**Product:** hand-pushed laser road profiler

**Who needs it**
- Road survey crews and paving contractors who check new surfacing before handover.
- One operator walks the cart along a wheel path. It logs the longitudinal profile, from which roughness is worked out.

**Volume and cost**
- 30 carts a year.
- Build cost up to 8,000 euros without the tablet. Tooling up to 3,000 euros in all.

**Measurement**
- Road height on the line the wheels roll on, over ±50 mm, resolved to 0.1 mm.
- A height reading at least every 5 mm at 3 km/h; travel resolved to 0.5 mm.
- The sensor unit comes off without tools for storage. It returns within 0.5 mm across the path and 2 mm along it.

**Handling**
- In the van, bar at its lowest: up to 900 long, 550 wide (wheels in any position) and 1,050 mm high.
- Mass up to 20 kg.
- Bar height adjustable from 0.95 to 1.1 m.
- Loads: 150 N forward push on the bar at any setting, 160 N upward on a lifting point, 10 N down on the tablet.
- Forearms resting on the bar (50 N) must not lift a wheel.

**Power and safety**
- 12 V supply, about 7 W, 8 hours on one charge.
- Only authorised staff can switch the laser on. A site interlock can cut it, and a visible sign shows that the cart is live.

**Environment**
- Road dust, spray and light rain, 0 to 45 °C.

**Must fit**
- The crews' 7-inch rugged tablet: 203 x 134 x 19 mm, 0.55 kg, USB socket, wired data link.

**Service**
- Battery and sensors are stock items, changed with hand tools.

---

**What the measurement asks of the chassis**

The laser reads height against whatever carries it, so the chassis is the reference. Three points always touch an uneven road, while a four-wheeled cart rocks or twists. I put two measuring wheels in one track, 470 mm apart, and the laser midway between them on the same line. A castor 245.5 mm to the side keeps the cart upright. It swivels, because a fixed third wheel would scrub in every curve and drag the others off line.

The load cases are 150 N forward at the bar, 160 N up on one lifting point, 10 N down on the tablet, and the cart's weight. I budget 18 kg, or 177 N. With the weight over the beam, the castor carries 177 x 55.5 / 245.5 = 40 N.

**A beam that needs no welding fixture**

The wheels hang from a 30 x 60 slotted aluminium profile, 558 mm long. A welded tube frame would need a fixture, then machining of the fork faces after it has moved. A solid bar of this size weighs 2.7 kg against about 1.0 kg for the profile. Each fork plate carries two 8 mm dowels that key into the 8.2 mm slot. Both forks are pushed to the same flank before tightening, so the wheels run in line.

The outrigger is a 15 x 30 profile on a 50 x 50 x 6 angle bracket. The castor's post clamps to its slot by a lever and slides 50 mm between stop screws.

**Wheels that measure distance**

The wheels are 150 x 48 mm. Solid natural rubber is vulcanised onto aluminium hubs, because air pressure would change the rolling radius. The tread is turned true on a mandrel through the wheel's own bore. The tyre mould is the one hard tool I allow.

The front wheel turns on a fixed 12 mm axle. The rear hub is keyed and pressed onto a live axle, which drives a 2,000-pulse encoder through a flexible coupling: π x 150 / 2,000 = 0.24 mm a pulse. A belt would add stretch, and a separate measuring wheel would add another fork. The encoder sits inboard, on a turned guard that covers the coupling under the beam. Two plugged ports let a key reach the coupling screws.

The rear axle's seat is drawn 0.04 mm over the hub's 14 mm bore; at the limits of H7 and s6, 0.010 mm is left. Aluminium outgrows stainless steel by about 0.002 mm on that diameter between 20 and 45 °C, so the fit stays tight.

**Two boxes astride the beam**

The laser has to stand over the wheel track, 55.5 mm to one side of the beam. The 2.5 kg battery therefore goes on the castor's side, where its weight falls between the castor and the wheel line. One box on the laser's side would put both masses at or beyond the wheel line.

The laser's lower face is 217 mm above the road. Its range is 150 to 350 mm, which leaves 67 mm for a rise and 133 mm for a dip. Two inclinometers, turned 180 degrees to each other so that their drift cancels, give the slope. They also feel the operator's push, which the logger removes using the encoder's acceleration.

Laser and inclinometers hang from one 8 mm milled plate, so their alignment doesn't depend on folded sheet. The boxes are 1.5 mm aluminium, laser cut, folded and welded. Cast housings would need patterns or dies that take the tooling budget, for 30 sets a year.

**Off and on without tools**

Two coned sleeves under the top frame drop into funnelled pilots on two pedestals, and two knobs hold the unit down. The sleeves are 14 mm and the pilots 14.2 mm wide and 15.2 mm long. That gives 0.2 mm of play across and 1.2 mm along, the length being there for the welded frame's tolerance.

The lifting rails are 10 mm bars that span 163 mm of the top frame. Straight ones would leave at most 20 mm above the boxes, which is tight for gloves, and a half-gripped cart can be dropped. So the rails are rolled into a bow 40 mm high. That leaves 55 mm under the middle, and 41 mm at the edges of a grip 100 mm wide. With 160 N in the middle, bending there can't pass 160 x 163 / 4 = 6.5 N m, or 66 MPa, even if the ends turned freely. As they are held, each weld takes at most half of that, 33 MPa.

**A handle that stays up**

A fixed bar at 1.1 m would break the van's height limit, so the upper tube slides 250 mm in the lower. A dog-point screw in a keyway stops it turning and ends its travel at the top.

The handle has three rake stops over 15 degrees. At the foremost stop the raised bar is 958 mm above the pivot, so 150 N gives 144 N m. A friction lever alone at 55 mm radius, with friction of 0.2, would need 144 / (0.2 x 0.055) = 13 kN, far beyond an M8 hand lever. I use a sprung 10 mm index pin at 105 mm radius, and the lever only takes up its play. At 3.5 kN the lever holds 38 N m. The pin takes the whole 144 N m without it, at 144 / 0.105 = 1.4 kN. Even if that acts at the pin's tip, 8 mm out of its guide, the bending stress is 1,400 x 8 / 98 = 114 MPa, about half the yield of mild steel.

The rearmost rake is 14 degrees. Further back, resting arms would come closer to lifting the front wheel.

**Which shop process goes where**

- Forks, pedestals, handle foot and quadrant are milled 6061, because they need accurate holes and flat seats.
- Axles, spacers and sleeves are turned.
- Box parts keep to straight folds, so one press brake makes them.
- Bearings, castor, knobs, plunger and tablet mount are bought.

**Power, leads and the laser's permission**

At 7 W the supply gives about 0.6 A. Eight hours take 4.7 Ah of the 7 Ah battery. A key switch and a red lamp are on the panel. The laser is supplied only while a cap closes the interlock socket and the logger enables it.

The laser and inclinometer cables cross between the boxes through three-hole grommets. The encoder cable is clipped to the beam. The network cable winds up the handle to an adapter at the tablet.

**Assembly and access**

The forks are built round their wheels, then bolted to the beam with the pedestals. Encoder, outrigger and castor follow. The sensor unit is wired through the empty battery window before battery and side cover go in. It is then lowered onto the pedestals, and the handle comes last.

**Check against the brief**

- Build cost and tooling: not costed; quotes for parts and mould are needed before release. Sawn profile, folded sheet, bought mechanisms and a single mould serve them.
- Height range: met, +67 and -133 mm. Resolution: met by the laser's 0.02 mm rating; whole-cart accuracy to be tested.
- Reading interval: met. 833 mm/s at 860 readings a second is 1 mm. Travel: met, 0.24 mm.
- Sensor unit's removal: met, with two knobs and two screwed plugs undone by hand. Its return: met, 0.2 mm across and 1.2 mm along.
- Van size: met. 772 mm long, 476 mm wide with the castor swung out at its outer stop, 948 mm high at the most upright stop.
- Mass: to be tested by weighing; 18 kg is only a budget.
- Bar height: met, 895 to 1,138 mm at the rearmost rake.
- Push of 150 N: open. If the front wheel is blocked, the cart tips forward: 150 x 1.138 = 171 N m against at most 177 x 0.47 = 83 N m. A long enough wheelbase wouldn't fit the van, so the buyer must say whether this load is for strength only. Strength: to be tested, also with the lever loose. By calculation the index pin alone holds it, at 114 MPa. Two places need a proof load. The front bolt of the rear fork pulls about 1.9 kN on the beam's slot lips, to be compared first with the profile maker's rated load. The outrigger's bracket comes near yield if the castor is blocked, so it must be made thicker.
- Lifting, 160 N: the rail is safe at 66 MPa or less, under half the yield of 6063-T6. Its welds take 33 MPa, or 39 MPa with the hand off the middle, against about 65 MPa for the softened metal there. Its bow leaves 55 mm for a gloved hand. A lift on one side only pulls up to 160 x 156 / 15 / 2 = 830 N on each hand-tightened knob; to be tested.
- Tablet, 10 N: at its far corner, with its own weight, this is about 1.8 N m on the lower ball. I expect the ball to hold 3 N m; to be tested.
- Resting arms: I estimate 95 N to lift the front wheel with the bar raised, and 79 N with the castor swung forward. At the bar's left end, 177 x 55.5 / 118.5 = 83 N lifts the castor. All to be tested.
- Eight hours: met by a new battery, 4.7 of about 5.6 Ah at 0 °C. Aged to 80 % it gives 4.5 Ah there and misses, so it must be larger or replaced sooner.
- Laser control: met by key and interlock. The lamp faces forward, out of the operator's sight; a second one toward the handle is needed and isn't in the model yet.
- Dust and rain: gaskets, sealed sockets and a membrane vent are in place, but key switch and lamp must be specified as sealed types; to be tested. Heat: the hub's fit stays tight at 45 °C; the closed box with its electronics is to be tested.
- Tablet fit: the sprung clip is drawn round 203 x 134 x 19 mm; the bought clip's span and the USB network adapter are to be tried on the crews' tablet. The adapter's short lead is unplugged before the tablet is turned round.
- Service: met with hand tools, though the battery is behind eight cover screws. The handle's base and quadrant are reamed together and must be replaced as a pair.

design.py (build123d, millimetres) builds the pieces and their assembly, and ends with product, the parts list, where each made piece names the folder of its shop programs. Its other words: bodies: what moves as one, the first standing still; joins: how the copies of a body hold; joints: a tree, each at 0 in the pose drawn; after: joints that move first; holds_by: the pair that keeps a setting, or hand, or load; stops: copies that meet at the end of a range; rolls: how it runs on the floor; cables: drawn only; order: each copy with the way it comes from, and how far; show: about six seconds of the product at work; slack: loose by nature, but captive; along: threaded on before the wire is fixed; yearly: how many are made in a year; spec: the ratings, loads, sizes and flows of such a product; turn: leaves its place by turning; drives: what moves each axis; tools: tool points with their payload; tolerances: datums, sizes and fits that matter, by piece. Part 1 of 4:

FILE: design.py
"""Hand-pushed laser road profiler. x across, y backward from the front of the beam, z up from the road."""

from collections import namedtuple
from math import asin, cos, degrees, inf, radians, sin

from build123d import *


UP, DOWN, FORE, AFT, PLUS_X, MINUS_X = (0, 0, 1), (0, 0, -1), (0, -1, 0), (0, 1, 0), (1, 0, 0), (-1, 0, 0)
LOW, HIGH = (Align.CENTER, Align.CENTER, Align.MIN), (Align.CENTER, Align.CENTER, Align.MAX)
PITCH = {2.5: 0.45, 3: 0.5, 4: 0.7, 5: 0.8, 6: 1, 8: 1.25, 10: 1.5, 16: 1.5}  # M16 is the fine thread
CORE = {2.5: 2.05, 3: 2.5, 4: 3.3, 5: 4.2, 6: 5, 8: 6.8, 10: 8.5, 16: 14.5}
CLEAR = {2.5: 2.9, 3: 3.4, 4: 4.5, 5: 5.5, 6: 6.6, 8: 9}
SINK = {3: 6.8, 4: 9}  # ISO 10642 heads
LEAD_IN = 0.5
DOWEL_FIT, DOWEL_SLACK = 0.02, 2  # the second dowel of a pair enters a slot, so much wider and longer than itself
PUSH_FIT = 0.08

# Beam and outrigger arm: 30 series profile, slot 8
CELL, BEAM_W, BEAM_H, BEAM_Z, CAP_T, PROFILE_R, CORE_HOLE = 30, 30, 60, 177, 3, 2, 6.8
SLOT_W, SLOT_LIP, SLOT_ROOM, SLOT_SIDE, SLOT_DEPTH, SLOT_FLOOR = 8.2, 2.1, 16.5, 5, 9, 8.5
BEAM_VOID = [(12.8, 4.5), (9, 4.5), (4.5, 9)]  # one quarter
BEAM_TOP = BEAM_Z + BEAM_H
ARM_Y, ARM_T, ARM_H, ARM_L = 505, 15, 30, 203
ARM_Z = BEAM_Z + ARM_H / 2
BRACKET_LEG, BRACKET_T, BRACKET_SCREWS = 50, 6, (18, 40)
NUT_L, NUT_T, NUT_RIB, NUT_BALL = 16, 4.2, 7.8, 4  # slot nuts, too long to turn in the slot
CABLE_D, P_CLIP_Y, P_CLIP_W, P_CLIP_T, P_CLIP_REACH = 7, 535, 10, 1.2, 11.5  # holds the encoder's cable on the beam

# Measuring wheels and forks
WHEEL_D, WHEEL_W, RIM_D, RIM_WALL, TYRE_R = 150, 48, 124, 4, 5
TREAD_STOCK = 0.5  # turned off the tread on a mandrel through the wheel's own bore, about which it then runs true within 0.05
BOSS_D, WEB, RIBS, RIB_T, RIB_DROP, POCKET_R, FLOOR_R = 44, 6, 6, 4, 9, 6, 3
AXLE_Z, WHEELBASE, TRACK_X = WHEEL_D / 2, 470, 55.5
FORK_L, FORK_GAP, PLATE_T, CHEEK_T = 94, 55, 10, 8
REAR_CHEEK_T, REAR_NOSE_R = 12, 28
FRONT_Y = FORK_L / 2
REAR_Y = FRONT_Y + WHEELBASE
BEAM_L = WHEELBASE + FORK_L - 2 * CAP_T
PLATE_Z = BEAM_Z - PLATE_T
CHEEK_H, CHEEK_SHOULDER, CHEEK_NOSE, CHEEK_DROP, EYE_D, EYE_Y = PLATE_Z - AXLE_Z, 16, 32, 15, 38, 58
CHEEK_SCREWS, PLATE_EDGE = (-39, -15, 15, 39), 1
CHEEK_DOWELS, CHEEK_DOWEL_D, CHEEK_DOWEL_L = (-27, 27), 4, 12  # line the cheeks up; hole and slot in the plates are blind
CHEEK_DOWEL_DEPTH = CHEEK_DOWEL_L / 2 + 1
BEAM_SCREWS, BEAM_DOWELS, BEAM_DOWEL_D, BEAM_DOWEL_DEPTH = (-22, 22), (-38, 38), 8, 7  # the dowels stand in blind holes and key into the beam's slot
STRIP_X, STRIP_W, STRIP_L, STRIP_T, STRIP_SCREWS = 58, 14, 50, 2, (-14, 14)
AXLE_D, BEARING_D, BEARING_W, BEARING_SHOULDER, RING_IN, RING_OUT = 12, 28, 8, 24, 17.1, 17.7  # 6001 with seals
SEAT_D, AXLE_RECESS, AXLE_GAP, WAVE_H = AXLE_D - 0.02, 3, 0.2, 1.4
PRESS_BORE = BEARING_D - 0.02  # N7 seat of the front wheel's located outer ring
SPACER_D, SPACER_BORE = 16, 12.2
SPACER_L, INNER_SPACER_L = (FORK_GAP - WHEEL_W) / 2, WHEEL_W - 2 * BEARING_W
FRONT_AXLE_END = FORK_GAP / 2 + AXLE_RECESS - AXLE_GAP
JOURNAL_D, HUB_BORE, HUB_PRESS = AXLE_D + 0.01, 14, 0.04  # the rear axle turns: k5 seats for its inner rings, and an s6 seat for the hub's H7 bore
KEY_W, KEY_L, KEY_SHAFT, KEY_HUB = 5, 20, 3, 2.3  # DIN 6885
CLIP_D, CLIP_SLOT = 11.5, 1.1  # DIN 471
CHEEK_LIP, FLOAT = 2.5, 0.5  # the encoder's bearing is held between this lip and the guard; the other floats so far off its lip
SHOULDER_Z = (-FORK_GAP / 2 - CHEEK_LIP - FLOAT, FORK_GAP / 2 + CHEEK_LIP)  # each inner ring has its own shoulder and circlip
CLIP_Z = (SHOULDER_Z[0] - BEARING_W, SHOULDER_Z[1] + BEARING_W)
AXLE_TIP, STUB_D, STUB_L = 2.5, 6, 10

# Wheel encoder and its guard, sheltered under the beam between wheel and castor
GUARD_D, GUARD_BORE, GUARD_L, SPIGOT_D, RECESS_L, GUARD_PCD, GUARD_PORT = 56, 20, 30.5, 41, 1.5, 48, 6
SPIGOT_GAP, SPIGOT_EDGE = 0.2, 0.3  # only the flange seats: the spigot ends so far short of the recess's floor and the bearing's outer ring
SPIGOT_L = RECESS_L - SPIGOT_GAP
RELIEF_D, RELIEF_L, GUARD_SINK = 25, 3, 7
ENCODER_D, ENCODER_L, ENCODER_PCD = 40, 30, 30
COUPLING_D, COUPLING_L, COUPLING_Z, COUPLING_GRIP = 15, 22, CLIP_Z[1] + AXLE_TIP + 1, 9
COUPLING_SLIT, COUPLING_SEAT, COUPLING_SCREW_L, COUPLING_SCREW_Z = 0.8, 2.2, 6, (4, COUPLING_L - 4)
COUPLING_OFFSET = (STUB_D + COUPLING_D) / 4  # its M2 clamp screws lie across the slits, midway between bore and outside
GUARD_Z = FORK_GAP / 2 + REAR_CHEEK_T
PORT_FACE_D, PORT_FACE_DEPTH = 9, 2  # spot faces that start the drill and seat the plugs
GUARD_PORTS = [(GUARD_D / 2 - PORT_FACE_DEPTH, COUPLING_OFFSET, COUPLING_Z - GUARD_Z + z) for z in COUPLING_SCREW_Z]  # in line with the clamp screws
ENCODER_Z = GUARD_Z + GUARD_L

# Castor and its post
CASTOR_X, CASTOR_H, CASTOR_D, CASTOR_W, CASTOR_CORE, TRAIL = -190, 147, 125, 26, 98, 37
CASTOR_CROWN, CASTOR_FORK_W, CASTOR_SHEET, CASTOR_TOP = 49, 36, 2.2, 12.3
POST_W, POST_D, POST_TONGUE, POST_TOP, POST_EDGE = 22, 18, 12, 208, 1.5
CASTOR_Y = ARM_Y - POST_TONGUE + POST_D / 2
POST_H, POST_STEP = POST_TOP - CASTOR_H, BEAM_Z - CASTOR_H
STEM_L = 18
OUTRIGGER_RANGE = (-12, 38)

# Top frame of the sensor unit
FRAME_X, FRAME_L, FRAME_Z, BAR_H, BAR_WALL, BAR_R = -120, 284, 333, 30, 2, 1.5
FRONT_BAR_W, REAR_BAR_W, SPINE_W, FRAME_FRONT, FRAME_REAR = 45, 25, 48, 222, 455
TAPPED_WALL = 3  # of the tubes that take M3 screws
FRAME_TOP = FRAME_Z + BAR_H
BAR_Y = (FRAME_FRONT + FRONT_BAR_W / 2, FRAME_REAR - REAR_BAR_W / 2)
SPINE_Y, SPINE_L = FRAME_FRONT + FRONT_BAR_W, FRAME_REAR - FRAME_FRONT - FRONT_BAR_W - REAR_BAR_W
RAIL_D, RAIL_INSET, RAIL_DROP, RAIL_RISE = 10, 23, 10, 40  # the rise leaves 55 mm under the rail for a gloved hand
TAG_W, TAG_L, TAG_T, TAG_SCREWS, TAG_Y = 22, 40, 3, [(-6.5, 15), (6.5, -15)], (305, 394)
TAG_PORT = 8  # vents the spine while it is welded and baked
SLEEVE_D, SLEEVE_PROUD = 14, 6
SLEEVE_PILOT, SLEEVE_CONE, PILOT_FUNNEL, PILOT_SLACK = 7, 1.5, 2.5, 1  # cone and funnel catch the unit 4 mm aside; the slack takes up the weldment's length
SADDLE_W, SADDLE_L, SADDLE_H, SADDLE_T = 48, 45, 17, 2
SLEEVE_L = SLEEVE_PROUD + BAR_H + SADDLE_T + SLEEVE_PILOT
PEDESTAL_L, PEDESTAL_FOOT, PEDESTAL_COLUMN, PEDESTAL_SCREW, PEDESTAL_EYE, PEDESTAL_R, PEDESTAL_EDGE = 84, 10, 40, 33, 24, 6, 2.5
PEDESTAL_DOWEL_D, PEDESTAL_DOWEL_L, PEDESTAL_DOWEL_DEPTH = 6, 20, 8  # stands in a hole in the floor of the beam's slot
PEDESTAL_H = FRAME_Z - SADDLE_T - BEAM_TOP
KNOB_D, KNOB_H, KNOB_HUB, KNOB_COLLAR = 34, 23, 17, 2

# Sheet metal
SHEET, BEND_R = 1.5, 1.5
BEND_OUT, CORNER_GAP, EAR = SHEET + BEND_R, 0.5, 5
EDGE_BREAK = 0.3  # brushed off the cut edges of the boxes' sheets
STANDOFF_HOLE, STANDOFF_L, SHORT_STANDOFF_L, CLINCH_HOLE, GROMMET_D, GROMMET_HOLE = 4.2, 8, 6, 5.4, 14.2, 14
GROMMET_Y, GROMMET_Z, GROMMET_RIM, GROMMET_PCD, LEAD_D = 360, 309, 18, 6, 3.5

# Control box, from its lower front outer corner
BOX_W, BOX_L, BOX_H, BOX_Y = 94, 331, 158, 136
BOX = Vector(FRAME_X, BOX_Y, FRAME_Z - BOX_H)
NOSE_L, NOSE_H = 32, 62
PANEL_Y, PANEL_T, PANEL_GAP, PANEL_INSET, PANEL_PLAY = 34, 3, 0.6, 10.5, 0.4
PANEL_RIM_T, PANEL_RIM_W, PANEL_RIM_EAR, PANEL_RIM_GAP = 4, 5, 6, 0.1  # the welded rim behind the panel
PANEL_FOAM = 3  # the rim's standoffs stand 2 proud, and so squeeze the gasket by a third
PANEL_SCREWS = [(x, z) for z in (PANEL_INSET, BOX_H - PANEL_INSET) for x in (PANEL_INSET, BOX_W - PANEL_INSET)]
CHARGE_AT, ENCODER_AT, LAN_AT, SWITCH_AT, LAMP_AT, INTERLOCK_AT = (20, 121), (23, 39), (69, 107), (44, 79), (18, 79), (50, 140)
SOCKET_FLANGE, SOCKET_T, SOCKET_PITCH, SOCKET_D, LAN_D, SWITCH_D, LAMP_D, INTERLOCK_D = 26, 2.5, 20, 16, 26, 19, 8, 10
LAN_FLANGE, LAN_T, LAN_PITCH = (36, 40), 3, (26, 32)
SWITCH_FLATS, INTERLOCK_FLATS = 16, 9  # keep the fittings from turning in the panel
VENT_AT, VENT_D = (190, 140), 12  # lets the battery's charging gas out
BLANK_AT, BLANK_W, BLANK_H, BLANK_T, BLANK_INSET = (74.5, 51), 27, 64, 1, 4
OPTION_W, OPTION_H, BLANK_FOAM, BLANK_SEAL = 16, 42, 1, 0.7  # the blank's gasket, free and squeezed
WINDOW_Y, WINDOW_Z, WINDOW_R = (150, 310), (32.5, 140), 4
GASKET_W, FOAM_T, FOAM_SQUEEZE = 5, 9, 1.4  # the foam is drawn free, so far into its glued side; its gaps of 6.5 squeeze it by 28 %
COVER_Y, COVER_H, COVER_T, COVER_LIP = 128, 156, 1.2, 6
COVER_GAP = STANDOFF_L - SHEET
COVER_SCREWS = [(y, z) for y in (144, 230, 316) for z in (8, 148)] + [(138, 78), (321, 78)]
NOTCH_Y, NOTCH_W, NOTCH_H = 285, 14, 27
KEEPER_Y, KEEPER_Z, KEEPER_PITCH = 243, 96, 40
KEEPER_L, KEEPER_W, KEEPER_T = 56, 16, 10
HOLDER_X, HOLDER_Y, HOLDER_PITCH = 14, 222, 48
HOLDER_W, HOLDER_H, HOLDER_L, PAD_T = 20, 25, 70, 6
BATTERY_W, BATTERY_L, BATTERY_H, BATTERY_X, BATTERY_Y = 65, 151, 94, 4, 230
STRAP_W, STRAP_T, STRAP_Z, BIGHT_L, BIGHT_H = 20, 1, 20, 100, 8  # the battery is drawn out by this strap's bight
TERMINAL, BOOT, FUSE_HOLDER, FUSE_AT = (6.3, 10, 5), (9, 14, 7), (11, 22, 10), (-7, -64)
TRAY_GAP, TRAY_LIP, BEARER_W, BEARER_H, BEARER_L, BEARER_Y = 1, 12, 20, 30, 66, (-50, 50)
TRAY_Z = SHEET + BEARER_H
BOARD_T, BOARD_H, BOARD_Z, BOARD_INSET, BOARD_HOLE = 1.6, 80, 84, 5, 3.2
POWER_L, POWER_Y, LOGGER_L, LOGGER_Y = 64, 182, 92, 265
XH, XH_OUT, XH_UP, XH_TOP = 2.5, 12, 3.3, 9.8  # JST XH: pitch; where the wires leave a side-entry plug; height of an upright one
PH, PH_UP, PH_TOP, FLAT_LEAD, FLAT_BEND = 2, 2.5, 8, 1.5, 5  # JST PH: pitch; height of the wires at a side-entry plug, and of an upright plug; thickness and bend radius of its flat lead
VH, VH_OUT, VH_UP = 3.96, 18, 4  # JST VH, the battery's plug: pitch; where its wires leave
# The sockets lie here from each board's middle, x forward and y up. Those of link, encoder and LAN stand upright and face the battery window; the others open toward the top and front edges.
SOCKET_X, SOCKET_Y, PH_X, VH_Y = POWER_L / 2 - 9.5, BOARD_H / 2 - 9.5, POWER_L / 2 - 6.5, BOARD_H / 2 - 13.5
UPRIGHT_X, UPRIGHT_Y = 35, TRAY_Z + TRAY_LIP + 20.5 - BOARD_Z  # a finger's width above the tray's lip
POWER_SOCKETS = {"battery": (10, VH_Y), "charge": (SOCKET_X, 21), "interlock": (PH_X, 7), "switch": (SOCKET_X, -7), "lamp": (PH_X, -21), "link": (-26, 0)}
PANEL_PLUGS = {"charge": ("XH", 2), "interlock": ("PH", 2), "switch": ("XH", 3), "lamp": ("PH", 3)}  # series and ways: no two are alike, and the wires take the outer ways
LOGGER_SOCKETS = {"link": (40, 0), "laser": (10, SOCKET_Y), "tilt 1": (-8, SOCKET_Y), "tilt 2": (-26, SOCKET_Y), "encoder": (UPRIGHT_X, UPRIGHT_Y), "LAN": (-UPRIGHT_X, UPRIGHT_Y)}

# Laser box, from its lower front inner corner
LID_W, LID_L, LID_SKIRT, HOOD_H, HOOD_INSET = 138, 331, 15, 124, 2
HOOD = Vector(FRAME_X + FRAME_L - LID_W, FRAME_REAR - LID_L, FRAME_Z - HOOD_H)
HOOD_SCREW_X, HOOD_SCREW_Y = (12, LID_W - 12), (61, 261)
TAB_L, TAB_W = 30, 18
SENSOR_SCREWS = [(106, 61), (106, 261), (30, 16), (30, 261)]
SENSOR_X, SENSOR_Y, SENSOR_T = (22, 116), (8, 275), 8
SENSOR_Z = HOOD_H - SHEET - SENSOR_T
LASER_X, LASER_Y = TRACK_X - HOOD.X, FRONT_Y + WHEELBASE / 2 - HOOD.Y  # on the wheel track, midway between the axles
LASER_W, LASER_L, LASER_H, LASER_Z, LASER_SCREWS = 36, 110, 80, 8, [(-42, 70), (42, 70), (0, 22)]
APERTURE_W, APERTURE_L = 22, 94
HANGER_L, HANGER_T, HANGER_Z, HANGER_NOSE, HANGER_SIDE, HANGER_SCREWS, HANGER_DOWELS = 100, 10, 20, 40, 50, (-30, 30), (-15, 15)
HANGER_X, HANGER_DOWEL_D = LASER_X + LASER_W / 2, 4
TILT_X, TILT_Y, TILT_W, TILT_L, TILT_H, TILT_PITCH = 88, (LASER_Y - 42, LASER_Y + 42), 40, 48, 36, 60
TILT_LEDGE = 1  # both inclinometers lie against this milled shoulder, parallel to the track

# Handle; lengths along it are taken from the pivot
HANDLE_X, PIVOT_Y, PIVOT_Z, RAKE = 38, 507, 219, 14
FOLD, INDEX_STOPS = 15, 3  # forward from the working rake, which is the rearmost: there the fully raised bar takes 95 N to lift the front wheel, twice the weight of resting arms
BASE_W, BASE_L, BASE_H, BASE_SINK = 40, 84, 20, 9
BASE_SCREWS, QUADRANT_SCREWS = [(x, y) for x in (-10, 10) for y in (-33, 33)], (-9, 9)
QUADRANT_DOWELS, QUADRANT_DOWEL_D, QUADRANT_DOWEL_L = (-21, 21), 8, 20  # carry the handle's moment into the base; their holes are reamed through both pieces at once
QUADRANT_T, QUADRANT_R, QUADRANT_SLOT = 9.8, 12, 8.2
CLAMP_R = 55  # the lever takes up the index pin's play; 3.5 kN at a friction of 0.2 holds 38 N m
INDEX_R, INDEX_ANGLE = 105, 28
INDEX_D, INDEX_PIN, INDEX_TRAVEL, INDEX_THREAD, INDEX_GAP, INDEX_AF, INDEX_HEX, INDEX_KNOB = 16, 10, 8, 26, 0.5, 19, 8, (31, 29)
PIVOT_D, PIVOT_L, PIVOT_PILOT = 10, 16, 6  # ISO 7379, its shoulder let into the foot
QUADRANT = [(-32, -42), (52, -42), (90, 80), (46, 113), (-15, 68), (-32, -10)]
FOOT_W, FOOT_L, SOCKET_S, CROSS_BOLT_S = 40, 115, 65, 78
HEEL_R, HEEL_T, HEEL_ROOT, HEEL_FILLET = 16, INDEX_THREAD + INDEX_GAP, 50, 9  # carries the index plunger
LOWER_D, UPPER_D, TUBE_WALL, UPPER_WALL = 30, 25.4, 2, 3.2  # drawn tube, +-0.1 on the diameter
CLAMP_PLAY, SOCKET_PLAY = 0.2, 0.3  # over the tube's tolerance and the anodising, in slit and in closed bores
COLLAR_S, COLLAR_H, COLLAR_D, COLLAR_BAND, COLLAR_NOSE, COLLAR_FLAT, COLLAR_EDGE = 422, 32, 46, 36, 26, 22, 2
COLLAR_STEP = COLLAR_H / 2  # the two bores meet inside the cross slit, so each clamp grips one tube only
COLLAR_EAR, COLLAR_EAR_W, COLLAR_SLIT, COLLAR_PINCH, COLLAR_PINCH_Z, COLLAR_R, COLLAR_CUT_Y = 37, 20, 3, 30, (7.5, 24.5), 6, -8
UPPER_S, BEND_S, TUBE_BEND_R, TUBE_BEND, TUBE_TAIL = CROSS_BOLT_S + 3, 585, 150, 25, 51
LIFT = 250  # leaves four diameters of the upper tube in the lower
DOG_D, DOG_L, DOG_PLAY, DOG_Z, KEYWAY_DEPTH, KEYWAY_EDGE = 5.5, 4, 0.2, 7.5, 2, 0.6  # ISO 4028 M8: pins the collar, keeps the upper tube from turning and stops it at the top
BLOCK_W, BLOCK_D, BLOCK_H, BLOCK_SOCKET, BLOCK_BAR, BLOCK_SET = 36, 42, 58, 30, 44, 24
LOCK_L, LOCK_HOLE = 30, 5.2  # the lower set screw passes the tube's front wall and presses its back
BAR_D, BAR_L, BAR_SHIFT, GRIP_D, GRIP_L, GRIP_END, GRIP_BORE, GRIP_SEAM = 22, 356, -46, 33, 104, 4, 21.2, 5

# Tablet on its double ball mount
BALL_D, BALL_S, BALL_OUT, LINK_L, LINK_RISE, LINK_W = 25, 437, 48, 60, 39, 34
TABLET_W, TABLET_D, TABLET_T, TABLET_Z, TABLET_SHIFT, TABLET_TILT = 203, 132, 18, 44, -17, 11
TABLET_HATCH, TABLET_BACK_R, TABLET_FACE_R, BUMPER_L, BUMPER_W = (160, 92), 6, 3, 18, 8
CLAW_X, CLAW_R, CLAW_H, CLIP_PIN, FINGER_X, FINGER_Y = 53, 5, 15, 3, 26, 32
CLAW_Y = (TABLET_D - 1) / 2 + CLAW_R
BALL_CORE = (14, -4, 4)  # the rubber is moulded over this head
ADAPTER_AT, ADAPTER_L, ADAPTER_DROOP = (-55, 590, 669), 66, 3

# Clamping levers
Lever = namedtuple("Lever", "length thread stud hub collar seat top tip")
POST_LEVER = Lever(45, 6, 20, 14, 10, 4, 20, 30)
RAKE_LEVER = Lever(78, 8, 25, 22, 16, 8, 31, 47)


# ---------------------------------------------------------------- features

Bore = namedtuple("Bore", "at along d depth tap tap_depth sink ream", defaults=(0, 0, 0, False))


def plain(d, depth, places, along=DOWN, sink=0, ream=False):
    return [Bore(at, along, d, depth, sink=sink, ream=ream) for at in places]


def tapped(m, depth, places, along=DOWN, blind=False):
    return [Bore(at, along, CORE[m], depth + 3 * PITCH[m] * blind, m, depth) for at in places]


def seat(d, depth, places, along=DOWN):
    """A bore with a lead-in."""
    return plain(d, depth, places, along, d + 2 * LEAD_IN)


def drill(holes):
    """Cuts a table of holes into the part that is being built."""
    for hole in holes:
        with Locations(facing(hole.at, hole.along)):
            Cylinder(hole.d / 2, hole.depth, align=LOW, mode=Mode.SUBTRACT)
            if hole.tap:
                Cylinder(hole.tap / 2, hole.tap_depth, align=LOW, mode=Mode.SUBTRACT)
            if hole.sink:
                Cone(hole.sink / 2, hole.d / 2, (hole.sink - hole.d) / 2, align=LOW, mode=Mode.SUBTRACT)


def slab(xs, ys, zs, mode=Mode.ADD):
    with Locations((sum(xs) / 2, sum(ys) / 2, sum(zs) / 2)):
        Box(abs(xs[1] - xs[0]), abs(ys[1] - ys[0]), abs(zs[1] - zs[0]), mode=mode)


def both(size):
    return -size / 2, size / 2


def outline(points, plane=Plane.XY):
    with BuildSketch(plane) as sketch:
        with BuildLine():
            Polyline(*points, close=True)
        make_face()
    return sketch.sketch


def spin(profile, mode=Mode.ADD):
    """Revolves a profile of (radius, z) about Z."""
    revolve(outline(profile, Plane.XZ), Axis.Z, mode=mode)


def folded(plane, line, t=SHEET, radius=BEND_R):
    """The section of sheet that is folded at right angles along a centre line."""
    points = [Vector(p) for p in line]
    sides = [(b - a).normalized().rotate(Axis.Z, 90) * t / 2 for a, b in zip(points, points[1:])]
    offsets = [sides[0], *(a + b for a, b in zip(sides, sides[1:])), sides[-1]]
    with BuildSketch(plane) as section:
        with BuildLine():
            Polyline(*(p + o for p, o in zip(points, offsets)), *[p - o for p, o in zip(points, offsets)][::-1], close=True)
        make_face()
        for k in range(1, len(points) - 1):
            inward = offsets[k] * (1 if sides[k - 1].cross(sides[k]).Z > 0 else -1)
            fillet(section.vertices().sort_by_distance(points[k] + inward)[0], radius)
            fillet(section.vertices().sort_by_distance(points[k] - inward)[0], radius + t)
    return section.sketch


def break_cut_edges(sheet, size, t=SHEET, below=inf):
    """Chamfers the long edges between a sheet's two sides and its cut faces; a size of 0 leaves them as cut."""
    cut = [edge for face in sheet.faces() if 2 * face.area < t * sum(e.length for e in face.edges()) for edge in face.edges()]
    if size:
        chamfer([edge for edge in cut if cut.count(edge) == 1 and not edge.is_closed and edge.length > 6 * t and edge.center().Z < below], size)


def facing(at, way=UP):
    return Location(Plane(tuple(at), z_dir=way))


def across(at, side=1):
    """A place whose z points across the cart, and whose y points up."""
    return Location(Plane(tuple(at), x_dir=(0, side, 0), z_dir=(side, 0, 0)))


def along_cart(at, side=1):
    """A place whose z points backward (1) or forward (-1), and whose y points up."""
    return Location(Plane(tuple(at), x_dir=(-side, 0, 0), z_dir=(0, side, 0)))


def spot(place, at=(0, 0, 0)):
    return list((place * Pos(at)).position)


def heading(place, way=UP):
    return list((place * Pos(way)).position - place.position)


def ring_of(diameter, count, z=0, start=90):
    return [(diameter / 2 * cos(a), diameter / 2 * sin(a), z) for a in (radians(start + 360 * k / count) for k in range(count))]


def leaning(radius, angle):
    """A point so many degrees behind the upright."""
    return radius * sin(radians(angle)), radius * cos(radians(angle))


def corners(w, h, centre=(0, 0)):
    return [(centre[0] + x, centre[1] + y) for x in both(w) for y in both(h)]


def double_d(d, flats):
    with BuildSketch() as shape:
        Circle(d / 2)
        Rectangle(flats, 2 * d, mode=Mode.INTERSECT)
    return shape.sketch


def dowel_slot(d, at):
    """Close across the line of two dowels, and free along it (y), so that their distance may scatter."""
    with BuildSketch(Plane(at)) as slot:
        SlotOverall(d + DOWEL_SLACK, d + DOWEL_FIT, rotation=90)
    return slot.sketch


def tube_profile(d, bore, length, edge=0.3):
    r, b = d / 2, bore / 2
    return [(b, 0), (r - edge, 0), (r, edge), (r, length - edge), (r - edge, length), (b, length)]


# ---------------------------------------------------------------- chassis

T_SLOT = [(SLOT_W / 2, 0), (SLOT_W / 2, -SLOT_LIP), (SLOT_ROOM / 2, -SLOT_LIP), (SLOT_ROOM / 2, -SLOT_SIDE), (SLOT_FLOOR / 2, -SLOT_DEPTH)]
T_SLOT += [(-x, y) for x, y in T_SLOT[::-1]]


BEAM_HOLES = plain(PEDESTAL_DOWEL_D + 0.1, CELL / 2 - SLOT_DEPTH, [(0, BEAM_H / 2 - SLOT_DEPTH, y - CAP_T) for y in BAR_Y], FORE)  # place the pedestals


def make_main_beam():
    half = BEAM_VOID + [(-x, y) for x, y in BEAM_VOID[::-1]]
    with BuildPart() as beam:
        with BuildSketch():
            RectangleRounded(BEAM_W, BEAM_H, PROFILE_R)
            with Locations(*(Pos(0, s * BEAM_H / 2) * Rot(Z=90 - s * 90) for s in (1, -1)), *(Pos(s * BEAM_W / 2, y) * Rot(Z=-s * 90) for s in (1, -1) for y in both(CELL))):
                Polygon(*T_SLOT[::-1], align=None, mode=Mode.SUBTRACT)
            with GridLocations(0, CELL, 1, 2):
                Circle(CORE_HOLE / 2, mode=Mode.SUBTRACT)
            Polygon(*half, *[(-x, -y) for x, y in half], align=None, mode=Mode.SUBTRACT)
        extrude(amount=BEAM_L)
        drill(BEAM_HOLES)
    return beam.part


STOP_X = [CASTOR_X + travel + side * (NUT_L / 2 + 2) for travel, side in zip(OUTRIGGER_RANGE, (-1, 1))]
ARM_HOLES = tapped(4, ARM_T - SLOT_DEPTH, [(0, -ARM_T, -BEAM_W / 2 - x) for x in STOP_X], AFT)  # stop screws


def make_outrigger_arm():
    with BuildPart() as arm:
        with BuildSketch():
            RectangleRounded(ARM_H, ARM_T, 1, align=(Align.CENTER, Align.MAX))
            Polygon(*T_SLOT[::-1], align=None, mode=Mode.SUBTRACT)
        extrude(amount=ARM_L)
        drill(ARM_HOLES)
    return arm.part


BRACKET_HOLES = plain(CLEAR[6], BRACKET_T, [(s, 0, 0) for s in BRACKET_SCREWS], AFT) + plain(CLEAR[6], BRACKET_T, [(0, s, 0) for s in BRACKET_SCREWS], PLUS_X)


def make_arm_bracket():
    with BuildPart() as bracket:
        with BuildSketch():
            Rectangle(BRACKET_LEG, BRACKET_T, align=Align.MIN)
            Rectangle(BRACKET_T, BRACKET_LEG, align=Align.MIN)
        extrude(amount=ARM_H / 2, both=True)
        drill(BRACKET_HOLES)
    return bracket.part


POST_HOLES = plain(CLEAR[6], POST_TONGUE, [(0, -POST_D / 2, ARM_Z - CASTOR_H)], AFT)
POST_STEM_HOLE = tapped(10, STEM_L + 3, [(0, 0, 0)], UP, blind=True)


def make_castor_post():
    with BuildPart() as post:
        Box(POST_W, POST_D, POST_H, align=LOW)
        chamfer(post.edges().filter_by(Axis.Z).group_by(Axis.Y)[0], POST_EDGE)
        slab(both(POST_W), (POST_TONGUE - POST_D / 2, POST_D / 2), (POST_STEP, POST_H), Mode.SUBTRACT)  # the arm rests on this step
        drill(POST_HOLES + POST_STEM_HOLE)
    return post.part


def cheek_screws(t):
    return [(TRACK_X + x, y, PLATE_T) for x in both(FORK_GAP + t) for y in CHEEK_SCREWS]


def plate_dowels(t):
    return plain(CHEEK_DOWEL_D, CHEEK_DOWEL_DEPTH, [(TRACK_X + x, CHEEK_DOWELS[0], 0) for x in both(FORK_GAP + t)], UP, ream=True)


def plate_slots(t):
    return [(TRACK_X + x, CHEEK_DOWELS[1], 0) for x in both(FORK_GAP + t)]


PLATE_BEAM_HOLES = plain(CLEAR[6], PLATE_T, [(0, y, PLATE_T) for y in BEAM_SCREWS]) + plain(BEAM_DOWEL_D, BEAM_DOWEL_DEPTH, [(0, y, PLATE_T) for y in BEAM_DOWELS], ream=True)
FRONT_PLATE_HOLES = PLATE_BEAM_HOLES + plain(CLEAR[4], PLATE_T, cheek_screws(CHEEK_T)) + tapped(5, PLATE_T, [(STRIP_X, y, PLATE_T) for y in STRIP_SCREWS])
REAR_PLATE_HOLES = PLATE_BEAM_HOLES + plain(CLEAR[4], PLATE_T, cheek_screws(REAR_CHEEK_T), sink=SINK[4]) + tapped(6, PLATE_T, [(HANDLE_X + x, y, PLATE_T) for x, y in BASE_SCREWS])


def make_front_fork_plate():
    with BuildPart() as plate:
        slab((-BEAM_W / 2, TRACK_X + FORK_GAP / 2 + CHEEK_T), both(FORK_L), (0, PLATE_T))
        chamfer(plate.edges().filter_by(Axis.X).group_by(Axis.Z)[-1], PLATE_EDGE)
        drill(FRONT_PLATE_HOLES + plate_dowels(CHEEK_T))
        for at in plate_slots(CHEEK_T):
            extrude(dowel_slot(CHEEK_DOWEL_D, at), amount=CHEEK_DOWEL_DEPTH, mode=Mode.SUBTRACT)
    return plate.part


def make_rear_fork_plate():
    with BuildPart() as plate:
        slab((-BEAM_W / 2, TRACK_X + FORK_GAP / 2 + REAR_CHEEK_T), both(FORK_L), (0, PLATE_T))
        drill(REAR_PLATE_HOLES + plate_dowels(REAR_CHEEK_T))
        for at in plate_slots(REAR_CHEEK_T):
            extrude(dowel_slot(CHEEK_DOWEL_D, at), amount=CHEEK_DOWEL_DEPTH, mode=Mode.SUBTRACT)
    return plate.part


def make_fork_strip():
    with BuildPart() as strip:
        with BuildSketch():
            RectangleRounded(STRIP_W, STRIP_L, 1)
            with Locations(*((0, y) for y in STRIP_SCREWS)):
                Circle(CLEAR[5] / 2, mode=Mode.SUBTRACT)
        extrude(amount=STRIP_T)
    return strip.part


def cheek_taps(t):
    return tapped(4, 12, [(x, CHEEK_H, t / 2) for x in CHEEK_SCREWS], FORE, blind=True)


def cheek_dowels(t):
    return plain(CHEEK_DOWEL_D, CHEEK_DOWEL_DEPTH, [(x, CHEEK_H, t / 2) for x in CHEEK_DOWELS], FORE, ream=True)


def cheek_outline(nose, drop):
    half = [(nose / 2, -drop), (FORK_L / 2, CHEEK_H - CHEEK_SHOULDER), (FORK_L / 2, CHEEK_H)]
    return half + [(-x, y) for x, y in half[::-1]]


FRONT_CHEEK_HOLES = plain(CLEAR[6], CHEEK_T, [(0, 0, 0)], UP)
REAR_CHEEK_HOLES = tapped(3, REAR_CHEEK_T, ring_of(GUARD_PCD, 3, REAR_CHEEK_T, -90))


def make_front_cheek():
    with BuildPart() as cheek:
        with BuildSketch():
            Polygon(*cheek_outline(CHEEK_NOSE, CHEEK_DROP), align=None)
            with Locations((0, EYE_Y)):
                Circle(EYE_D / 2, mode=Mode.SUBTRACT)
        extrude(amount=CHEEK_T)
        drill(seat(AXLE_D, AXLE_RECESS, [(0, 0, 0)], UP))  # pilots the axle
        drill(FRONT_CHEEK_HOLES + cheek_taps(CHEEK_T) + cheek_dowels(CHEEK_T))
    return cheek.part


def make_rear_cheek():
    with BuildPart() as cheek:
        with BuildSketch() as side:
            Polygon(*cheek_outline(2 * REAR_NOSE_R, REAR_NOSE_R + 2), align=None)
            fillet(side.vertices().group_by(Axis.Y)[0], 20)
            with Locations((0, EYE_Y)):
                Circle(EYE_D / 2, mode=Mode.SUBTRACT)
            Circle(BEARING_SHOULDER / 2, mode=Mode.SUBTRACT)
        extrude(amount=REAR_CHEEK_T)
        with Locations((0, 0, CHEEK_LIP)):
            Cylinder(BEARING_D / 2, BEARING_W, align=LOW, mode=Mode.SUBTRACT)  # H7 seat of a 6001
        with Locations((0, 0, CHEEK_LIP + BEARING_W)):
            Cone(BEARING_D / 2, BEARING_D / 2 + LEAD_IN, LEAD_IN, align=HIGH, mode=Mode.SUBTRACT)
        with Locations((0, 0, REAR_CHEEK_T)):
            Cylinder(SPIGOT_D / 2, RECESS_L, align=HIGH, mode=Mode.SUBTRACT)  # pilots the encoder guard
        drill(REAR_CHEEK_HOLES + cheek_taps(REAR_CHEEK_T) + cheek_dowels(REAR_CHEEK_T))
    return cheek.part


def hub_pockets(z):
    with BuildSketch(Plane.XY.offset(z)) as pockets:
        Circle(RIM_D / 2 - RIM_WALL)
        Circle(BOSS_D / 2, mode=Mode.SUBTRACT)
        with PolarLocations(RIM_D / 4, RIBS):
            Rectangle(RIM_D / 2, RIB_T, mode=Mode.SUBTRACT)
        fillet(pockets.vertices(), POCKET_R)
    return pockets.sketch


def hub_body():
    """Rim, boss, web and ribs, which both wheels share."""
    with BuildPart() as hub:
        Cylinder(RIM_D / 2, WHEEL_W)
        chamfer(hub.edges().filter_by(GeomType.CIRCLE), LEAD_IN)
        for side in (1, -1):
            dish = side * (WHEEL_W / 2 - RIB_DROP)
            spin([(BOSS_D / 2, dish), (RIM_D / 2 - RIM_WALL, dish), (RIM_D / 2 - RIM_WALL, side * WHEEL_W), (BOSS_D / 2, side * WHEEL_W)], Mode.SUBTRACT)
            extrude(hub_pockets(side * WEB / 2), amount=WHEEL_W / 2 - RIB_DROP - WEB / 2, dir=(0, 0, side), mode=Mode.SUBTRACT)
        fillet([edge for floor in hub.faces().filter_by(Plane.XY).filter_by_position(Axis.Z, -WEB, WEB) for edge in floor.edges()], FLOOR_R)
    return hub.part


def hub_seat(side, d, depth):
    r, z = d / 2, WHEEL_W / 2
    return [(r + LEAD_IN, side * z), (r, side * (z - LEAD_IN)), (r, side * (z - depth)), (BEARING_SHOULDER / 2, side * (z - depth))]


FRONT_HUB_BORE = hub_seat(1, BEARING_D, BEARING_W + WAVE_H) + hub_seat(-1, PRESS_BORE, BEARING_W)[::-1]  # two 6001 seats


def make_front_hub():
    with BuildPart() as hub:
        add(hub_body())
        spin([(0, WHEEL_W / 2), *FRONT_HUB_BORE, (0, -WHEEL_W / 2)], Mode.SUBTRACT)
    return hub.part


def make_rear_hub():
    with BuildPart() as hub:
        add(hub_body())
        for side in (1, -1):
            drill(seat(HUB_BORE, WHEEL_W / 2, [(0, 0, side * WHEEL_W / 2)], (0, 0, -side)))
        slab((0, HUB_BORE / 2 + KEY_HUB), both(KEY_W), both(WHEEL_W), Mode.SUBTRACT)
    return hub.part


def make_tyre():
    """Vulcanised onto the primed rim, whose chamfers it fills."""
    with BuildPart() as tyre:
        Cylinder(WHEEL_D / 2, WHEEL_W)
        fillet(tyre.edges().filter_by(GeomType.CIRCLE), TYRE_R)
        spin([(r, z - WHEEL_W / 2) for r, z in tube_profile(RIM_D, 0, WHEEL_W, LEAD_IN)], Mode.SUBTRACT)
    return tyre.part


FRONT_AXLE_PROFILE = [(r, z - FRONT_AXLE_END) for r, z in tube_profile(SEAT_D, 0, 2 * FRONT_AXLE_END, LEAD_IN)]
FRONT_AXLE_HOLES = [hole for s in (1, -1) for hole in tapped(6, 14, [(0, 0, s * FRONT_AXLE_END)], (0, 0, -s), blind=True)]


def make_front_axle():
    with BuildPart() as axle:
        spin(FRONT_AXLE_PROFILE)
        drill(FRONT_AXLE_HOLES)
    return axle.part


def journal(k):
    """From the rear axle's tip to the shoulder behind a bearing."""
    side, r = 2 * k - 1, JOURNAL_D / 2
    tip = CLIP_Z[k] + side * AXLE_TIP
    return [(r - LEAD_IN, tip), (r, tip - side * LEAD_IN), (r, SHOULDER_Z[k])]


HUB_SEAT_R, STUB_Z = (HUB_BORE + HUB_PRESS) / 2, CLIP_Z[1] + AXLE_TIP
OUTER_HALF = [*journal(0), (SPACER_D / 2, SHOULDER_Z[0])]
INNER_HALF = [(STUB_D / 2 - LEAD_IN, STUB_Z + STUB_L), (STUB_D / 2, STUB_Z + STUB_L - LEAD_IN), (STUB_D / 2, STUB_Z), *journal(1), (HUB_SEAT_R - 0.1, SHOULDER_Z[1]),
              (HUB_SEAT_R, WHEEL_W / 2), (HUB_SEAT_R, -WHEEL_W / 2), (SPACER_D / 2, -WHEEL_W / 2)]  # a slight taper leads the hub on, up to the collar
CLIP_GROOVES = [(CLIP_Z[0] - CLIP_SLOT, CLIP_Z[0]), (CLIP_Z[1], CLIP_Z[1] + CLIP_SLOT)]


def make_rear_axle():
    with BuildPart() as axle:
        spin([(0, OUTER_HALF[0][1]), *OUTER_HALF, *INNER_HALF[::-1], (0, INNER_HALF[0][1])])
        for z0, z1 in CLIP_GROOVES:
            spin([(CLIP_D / 2, z0), (AXLE_D, z0), (AXLE_D, z1), (CLIP_D / 2, z1)], Mode.SUBTRACT)
        with BuildSketch(Plane.YZ.offset(HUB_BORE / 2 - KEY_SHAFT)):
            SlotOverall(KEY_L, KEY_W, rotation=90)
        extrude(amount=KEY_W, mode=Mode.SUBTRACT)
    return axle.part


def make_outer_spacer():
    with BuildPart() as spacer:
        spin(tube_profile(SPACER_D, SPACER_BORE, SPACER_L))
    return spacer.part


def make_inner_spacer():
    with BuildPart() as spacer:
        spin(tube_profile(SPACER_D, SPACER_BORE, INNER_SPACER_L))
    return spacer.part


SPIGOT_R = SPIGOT_D / 2 - 0.025
GUARD_OUTSIDE = [(SPIGOT_R - SPIGOT_EDGE, -SPIGOT_L), (SPIGOT_R, SPIGOT_EDGE - SPIGOT_L), (SPIGOT_R, 0), (GUARD_D / 2, 0), (GUARD_D / 2, GUARD_L - LEAD_IN), (GUARD_D / 2 - LEAD_IN, GUARD_L)]
GUARD_INSIDE = [(RELIEF_D / 2, -SPIGOT_L), (RELIEF_D / 2, RELIEF_L - SPIGOT_L), (GUARD_BORE / 2, RELIEF_L - SPIGOT_L), (GUARD_BORE / 2, GUARD_L - LEAD_IN), (GUARD_BORE / 2 + LEAD_IN, GUARD_L)]
ENCODER_HOLES = plain(CLEAR[3], SPIGOT_L + GUARD_L, ring_of(ENCODER_PCD, 3, -SPIGOT_L), UP)
ENCODER_COUNTERBORES = plain(6.5, GUARD_SINK, ring_of(ENCODER_PCD, 3, -SPIGOT_L), UP)
GUARD_HOLES = plain(CLEAR[3], GUARD_L, ring_of(GUARD_PCD, 3, GUARD_L, -90))
GUARD_HOLES += plain(GUARD_PORT, GUARD_D / 2 - PORT_FACE_DEPTH - GUARD_BORE / 4, GUARD_PORTS, MINUS_X)  # for a straight 1.5 mm key
PORT_FACES = plain(PORT_FACE_D, PORT_FACE_DEPTH, [(GUARD_D / 2, y, z) for _, y, z in GUARD_PORTS], MINUS_X)


def make_encoder_guard():
    """Its spigot shuts the bearing's outer ring in, and its bore pilots the encoder."""
    with BuildPart() as guard:
        spin(GUARD_OUTSIDE + GUARD_INSIDE[::-1])
        drill(PORT_FACES + GUARD_HOLES + ENCODER_HOLES + ENCODER_COUNTERBORES)
    return guard.part


PEDESTAL_HOLES = plain(CLEAR[6], PEDESTAL_FOOT, [(s * PEDESTAL_SCREW, 0, 0) for s in (-1, 1)], AFT)
PEDESTAL_DOWEL_HOLE = plain(PEDESTAL_DOWEL_D, PEDESTAL_DOWEL_DEPTH + 1, [(0, 0, 0)], AFT, ream=True)
PEDESTAL_TOP_HOLES = tapped(8, 25, [(0, PEDESTAL_H, 0)], FORE, blind=True)
PILOT_D, PILOT_DEPTH = SLEEVE_D + 0.2, SLEEVE_PILOT + 0.5


def pedestal_pilot():
    with BuildSketch(Plane.XZ.offset(-PEDESTAL_H)) as pilot:
        SlotOverall(PILOT_D + PILOT_SLACK, PILOT_D)
    return pilot.sketch


def make_pedestal():
    with BuildPart() as pedestal:
        with BuildSketch() as side:
            Rectangle(PEDESTAL_L, PEDESTAL_FOOT, align=(Align.CENTER, Align.MIN))
            Rectangle(PEDESTAL_COLUMN, PEDESTAL_H, align=(Align.CENTER, Align.MIN))
            chamfer(side.vertices().group_by(Axis.Y)[-1], PEDESTAL_EDGE)
            fillet([v for v in side.vertices().group_by(Axis.Y)[1] if abs(v.X) < PEDESTAL_SCREW], PEDESTAL_R)
            with Locations((0, PEDESTAL_H / 3)):
                Circle(PEDESTAL_EYE / 2, mode=Mode.SUBTRACT)
        extrude(amount=BEAM_W / 2, both=True)
        extrude(pedestal_pilot(), amount=PILOT_DEPTH, mode=Mode.SUBTRACT)
        chamfer(pedestal.faces().sort_by(Axis.Y)[-1].inner_wires()[0].edges(), PILOT_FUNNEL)
        drill(PEDESTAL_HOLES + PEDESTAL_DOWEL_HOLE + PEDESTAL_TOP_HOLES)
    return pedestal.part


# ---------------------------------------------------------------- top frame


def box_tube(w, h, start, length, wall=BAR_WALL):
    with BuildPart() as tube:
        with BuildSketch(Plane.XY.offset(start)):
            RectangleRounded(w, h, BAR_R)
            Rectangle(w - 2 * wall, h - 2 * wall, mode=Mode.SUBTRACT)
        extrude(amount=length)
    return tube.part


CROSSBAR_HOLES = plain(SLEEVE_D + 0.1, BAR_H, [(0, BAR_H / 2, 0)], FORE)
SPINE_HOLES = tapped(3, TAPPED_WALL, [(-dx, BAR_H / 2, y + dy - SPINE_Y) for y in TAG_Y for dx, dy in TAG_SCREWS], FORE) + plain(TAG_PORT, TAPPED_WALL, [(0, BAR_H / 2, y - SPINE_Y) for y in TAG_Y], FORE)


def make_front_crossbar():
    with BuildPart() as bar:
        add(box_tube(FRONT_BAR_W, BAR_H, FRAME_X, FRAME_L))
        drill(CROSSBAR_HOLES)
    return bar.part


def make_rear_crossbar():
    with BuildPart() as bar:
        add(box_tube(REAR_BAR_W, BAR_H, FRAME_X, FRAME_L))
        drill(CROSSBAR_HOLES)
    return bar.part


def make_spine():
    with BuildPart() as spine:
        add(box_tube(SPINE_W, BAR_H, 0, SPINE_L, TAPPED_WALL))
        drill(SPINE_HOLES)
    return spine.part


def make_lifting_rail():
    """Bowed upward (y); its ends are cut to lie flat on the crossbars."""
    r = (SPINE_L ** 2 / 4 + RAIL_RISE ** 2) / (2 * RAIL_RISE)
    with BuildPart() as rail:
        with Locations(across((0, RAIL_RISE - r, SPINE_L / 2), -1)):
            Torus(r, RAIL_D / 2)
        slab(both(2 * RAIL_D), (RAIL_RISE - r, RAIL_RISE + RAIL_D), (0, SPINE_L), Mode.INTERSECT)
    return rail.part


def make_front_bar_cap():
    with BuildPart() as cap:
        Box(FRONT_BAR_W - 2 * BAR_WALL - 0.2, BAR_H - 2 * BAR_WALL - 0.2, BAR_WALL, align=LOW)
    return cap.part


def make_rear_bar_cap():
    with BuildPart() as cap:
        Box(REAR_BAR_W - 2 * BAR_WALL - 0.2, BAR_H - 2 * BAR_WALL - 0.2, BAR_WALL, align=LOW)
    return cap.part


def make_spine_plate():
    with BuildPart() as plate:
        with BuildSketch():
            RectangleRounded(TAG_W, TAG_L, 1.5)
        extrude(amount=TAG_T)
        drill(SPINE_PLATE_HOLES)
    return plate.part

SPINE_PLATE_HOLES = plain(CLEAR[3], TAG_T, [(x, y, TAG_T) for x, y in TAG_SCREWS], sink=SINK[3])
SLEEVE_PROFILE = [(CLEAR[8] / 2, 0), (SLEEVE_D / 2 - SLEEVE_CONE, 0), (SLEEVE_D / 2, SLEEVE_CONE), *tube_profile(SLEEVE_D, CLEAR[8], SLEEVE_L, LEAD_IN)[3:]]


def make_knob_sleeve():
    with BuildPart() as sleeve:
        spin(SLEEVE_PROFILE)
    return sleeve.part


def make_saddle():
    y, z = SADDLE_L / 2 - SADDLE_T / 2, -SADDLE_T / 2
    with BuildPart() as saddle:
        extrude(folded(Plane.YZ, [(-y, -SADDLE_H), (-y, z), (y, z), (y, -SADDLE_H)], SADDLE_T, SADDLE_T), amount=SADDLE_W / 2, both=True)
        Hole(SLEEVE_D / 2 + 0.1)
    return saddle.part


# ---------------------------------------------------------------- control box

MID = SHEET / 2
HOLDER_SCREWS = [(HOLDER_X, HOLDER_Y + y) for y in both(HOLDER_PITCH)]
KEEPER_SCREWS = [(KEEPER_Y + y, KEEPER_Z) for y in both(KEEPER_PITCH)]
BOARD_SCREWS = [p for length, y in ((POWER_L, POWER_Y), (LOGGER_L, LOGGER_Y)) for p in corners(length - 2 * BOARD_INSET, BOARD_H - 2 * BOARD_INSET, (y, BOARD_Z))]
WINDOW_AT, WINDOW_SIZE = (sum(WINDOW_Y) / 2, sum(WINDOW_Z) / 2), (WINDOW_Y[1] - WINDOW_Y[0], WINDOW_Z[1] - WINDOW_Z[0])
NOSE = [(0, 0), (NOSE_L, 0), (0, NOSE_H)]


def make_control_outer(edge=EDGE_BREAK):
    """Outer wall with the battery window, and top."""
    with BuildPart() as shell:
        extrude(folded(Plane.XZ, [(MID, 0), (MID, BOX_H - MID), (BOX_W, BOX_H - MID)]), amount=BOX_L, dir=AFT)
        with BuildSketch(Plane.YZ):
            Polygon(*NOSE, align=None)
            with Locations(WINDOW_AT):
                RectangleRounded(*WINDOW_SIZE, WINDOW_R)
            with Locations(*COVER_SCREWS):
                Circle(STANDOFF_HOLE / 2)
        extrude(amount=SHEET, mode=Mode.SUBTRACT)
        drill(plain(CLEAR[3], SHEET, [(x, y, BOX_H) for x, y in HOLDER_SCREWS]))
        break_cut_edges(shell, edge)
    return shell.part


def make_control_inner(edge=EDGE_BREAK):
    """Inner wall, which carries the boards, and floor."""
    with BuildPart() as shell:
        extrude(folded(Plane.XZ.offset(-PANEL_Y - PANEL_T), [(SHEET, MID), (BOX_W - MID, MID), (BOX_W - MID, 10)]), amount=BOX_L - PANEL_Y - PANEL_T, dir=AFT)
        with BuildSketch(Plane.YZ.offset(BOX_W - SHEET)):
            with Locations((0, BEND_OUT)):
                Rectangle(BOX_L, BOX_H - SHEET - BEND_OUT, align=Align.MIN)
            Polygon(*NOSE, align=None, mode=Mode.SUBTRACT)
            with Locations(*BOARD_SCREWS):
                Circle(STANDOFF_HOLE / 2, mode=Mode.SUBTRACT)
            with Locations((GROMMET_Y - BOX.Y, GROMMET_Z - BOX.Z)):
                Circle(GROMMET_HOLE / 2, mode=Mode.SUBTRACT)
            with Locations(VENT_AT):
                Circle((VENT_D + PANEL_PLAY) / 2, mode=Mode.SUBTRACT)
        extrude(amount=SHEET)
        break_cut_edges(shell, edge)
    return shell.part


BOX_INSIDE = (BOX_W - 2 * (SHEET + PANEL_RIM_GAP), BOX_H - 2 * (SHEET + PANEL_RIM_GAP))


def make_control_back():
    """Welded in all round, so that no bend relief opens the box; two corners fit into the halves' bends."""
    with BuildPart() as back:
        with BuildSketch() as plan:
            with Locations((BOX_W / 2, BOX_H / 2)):
                Rectangle(*BOX_INSIDE)
            fillet([plan.vertices().sort_by_distance(bend)[0] for bend in ((0, BOX_H, 0), (BOX_W, 0, 0))], BEND_R)
        extrude(amount=SHEET)
    return back.part


def rim_plan():
    w, h = BOX_INSIDE
    with BuildSketch() as opening:
        with Locations((BOX_W / 2, BOX_H / 2)):
            Rectangle(w - 2 * PANEL_RIM_W, h - 2 * PANEL_RIM_W)
        with Locations(*PANEL_SCREWS):
            RectangleRounded(2 * PANEL_RIM_EAR, 2 * PANEL_RIM_EAR, 2, mode=Mode.SUBTRACT)
    with BuildSketch() as plan:
        with Locations((BOX_W / 2, BOX_H / 2)):
            RectangleRounded(w, h, BEND_R)
        add(opening.sketch, mode=Mode.SUBTRACT)
        with Locations(*PANEL_SCREWS):
            Circle(STANDOFF_HOLE / 2, mode=Mode.SUBTRACT)
    return plan.sketch


def make_panel_rim():
    """Carries the panel's gasket and four standoffs."""
    with BuildPart() as rim:
        extrude(rim_plan(), amount=PANEL_RIM_T)
    return rim.part


def make_panel_gasket():
    with BuildPart() as gasket:
        extrude(rim_plan(), amount=PANEL_FOAM)
    return gasket.part


SOCKET_SCREWS = [p for at in (CHARGE_AT, ENCODER_AT) for p in corners(SOCKET_PITCH, SOCKET_PITCH, at)]
LAN_SCREWS = corners(*LAN_PITCH, LAN_AT)
BLANK_PITCH = (BLANK_W - 2 * BLANK_INSET, BLANK_H - 2 * BLANK_INSET)
BLANK_SCREWS = corners(*BLANK_PITCH, BLANK_AT)
PANEL_TAPS = tapped(2.5, PANEL_T, [(x, y, PANEL_T) for x, y in SOCKET_SCREWS + LAN_SCREWS + BLANK_SCREWS])


def make_connector_panel():
    with BuildPart() as panel:
        with BuildSketch():
            with Locations((BOX_W / 2, BOX_H / 2)):
                RectangleRounded(BOX_W - 2 * (SHEET + PANEL_GAP), BOX_H - 2 * (SHEET + PANEL_GAP), 2)
            for at, d in ((CHARGE_AT, SOCKET_D), (ENCODER_AT, SOCKET_D), (LAN_AT, LAN_D), (LAMP_AT, LAMP_D)):
                with Locations(at):
                    Circle((d + PANEL_PLAY) / 2, mode=Mode.SUBTRACT)
            for at, d, flats in ((SWITCH_AT, SWITCH_D, SWITCH_FLATS), (INTERLOCK_AT, INTERLOCK_D, INTERLOCK_FLATS)):
                with Locations(at):
                    add(double_d(d + PANEL_PLAY, flats + PANEL_PLAY), mode=Mode.SUBTRACT)
            with Locations(*PANEL_SCREWS):
                Circle(CLEAR[3] / 2, mode=Mode.SUBTRACT)
            with Locations(BLANK_AT):
                RectangleRounded(OPTION_W, OPTION_H, 2, mode=Mode.SUBTRACT)
        extrude(amount=PANEL_T)
        drill(PANEL_TAPS)
    return panel.part


def blank_plan():
    with BuildSketch() as plan:
        RectangleRounded(BLANK_W, BLANK_H, 1)
        with GridLocations(*BLANK_PITCH, 2, 2):
            Circle(CLEAR[2.5] / 2, mode=Mode.SUBTRACT)
    return plan.sketch


def make_blank_plate():
    with BuildPart() as plate:
        extrude(blank_plan(), amount=BLANK_T)
    return plate.part


def make_blank_gasket():
    with BuildPart() as gasket:
        with BuildSketch():
            add(blank_plan())
            RectangleRounded(OPTION_W, OPTION_H, 2, mode=Mode.SUBTRACT)
        extrude(amount=BLANK_FOAM)
    return gasket.part


def make_side_cover(edge=EDGE_BREAK):
    """A shallow tray; its outer face lies on x = 0."""
    mid, out = COVER_T / 2, 2 * COVER_T
    with BuildPart() as cover:
        extrude(folded(Plane.XZ.offset(-COVER_Y - out), [(COVER_LIP, mid), (mid, mid), (mid, COVER_H - mid), (COVER_LIP, COVER_H - mid)], COVER_T, COVER_T), amount=BOX_L - COVER_Y - 2 * out, dir=AFT)
        extrude(folded(Plane.XY.offset(out), [(COVER_LIP, COVER_Y + mid), (mid, COVER_Y + mid), (mid, BOX_L - mid), (COVER_LIP, BOX_L - mid)], COVER_T, COVER_T), amount=COVER_H - 2 * out, dir=UP)
        with BuildSketch(Plane.YZ):
            with Locations(*COVER_SCREWS, *KEEPER_SCREWS):
                Circle(CLEAR[3] / 2)
            with Locations((NOTCH_Y, 0)):
                SlotOverall(2 * NOTCH_H, NOTCH_W, rotation=90)
        extrude(amount=COVER_LIP, mode=Mode.SUBTRACT)
        break_cut_edges(cover, edge, COVER_T)
    return cover.part


def foam_frame(w, h):
    with BuildPart() as frame:
        with BuildSketch():
            RectangleRounded(w + 2 * GASKET_W, h + 2 * GASKET_W, WINDOW_R + GASKET_W)
            RectangleRounded(w, h, WINDOW_R, mode=Mode.SUBTRACT)
        extrude(amount=FOAM_T)
    return frame.part


def make_cover_gasket():
    return foam_frame(*WINDOW_SIZE)


KEEPER_HOLES = tapped(3, KEEPER_T, [(x, 0, KEEPER_T) for x in both(KEEPER_PITCH)])


def make_battery_keeper():
    with BuildPart() as keeper:
        Box(KEEPER_L, KEEPER_W, KEEPER_T, align=LOW)
        drill(KEEPER_HOLES)
    return keeper.part


HOLDER_HOLES = tapped(3, TAPPED_WALL, [(0, HOLDER_H / 2, z) for z in both(HOLDER_PITCH)], FORE)


def make_battery_holder():
    with BuildPart() as holder:
        add(box_tube(HOLDER_W, HOLDER_H, -HOLDER_L / 2, HOLDER_L, TAPPED_WALL))
        drill(HOLDER_HOLES)
    return holder.part


def make_battery_pad():
    with BuildPart() as pad:
        Box(HOLDER_W, HOLDER_L, PAD_T, align=HIGH)
    return pad.part


def make_tray_bearer():
    return box_tube(BEARER_W, BEARER_H, 0, BEARER_L)


def make_battery_tray():
    """Open toward the window; x = 0 lies under the battery's outer side."""
    x, y = BATTERY_W + TRAY_GAP + MID, BATTERY_L / 2 + TRAY_GAP + MID
    with BuildPart() as tray:
        extrude(folded(Plane.YZ, [(-y, TRAY_LIP), (-y, MID), (y, MID), (y, TRAY_LIP)]), amount=x + MID - BEND_OUT, dir=PLUS_X)
        extrude(folded(Plane.XZ, [(x - 10, MID), (x, MID), (x, TRAY_LIP)]), amount=y + MID - BEND_OUT, both=True)
    return tray.part


def bare_board(length):
    with BuildPart() as board:
        with BuildSketch():
            Rectangle(length, BOARD_H)
            with GridLocations(length - 2 * BOARD_INSET, BOARD_H - 2 * BOARD_INSET, 2, 2):
                Circle(BOARD_HOLE / 2, mode=Mode.SUBTRACT)
        extrude(amount=BOARD_T)
    return board.part


def make_power_board():
    return bare_board(POWER_L)


def make_logger_board():
    return bare_board(LOGGER_L)


# ---------------------------------------------------------------- laser box

HOOD_SCREWS = [(x, y) for x in HOOD_SCREW_X for y in HOOD_SCREW_Y]
TAB_Z = HOOD_H - SHEET - MID
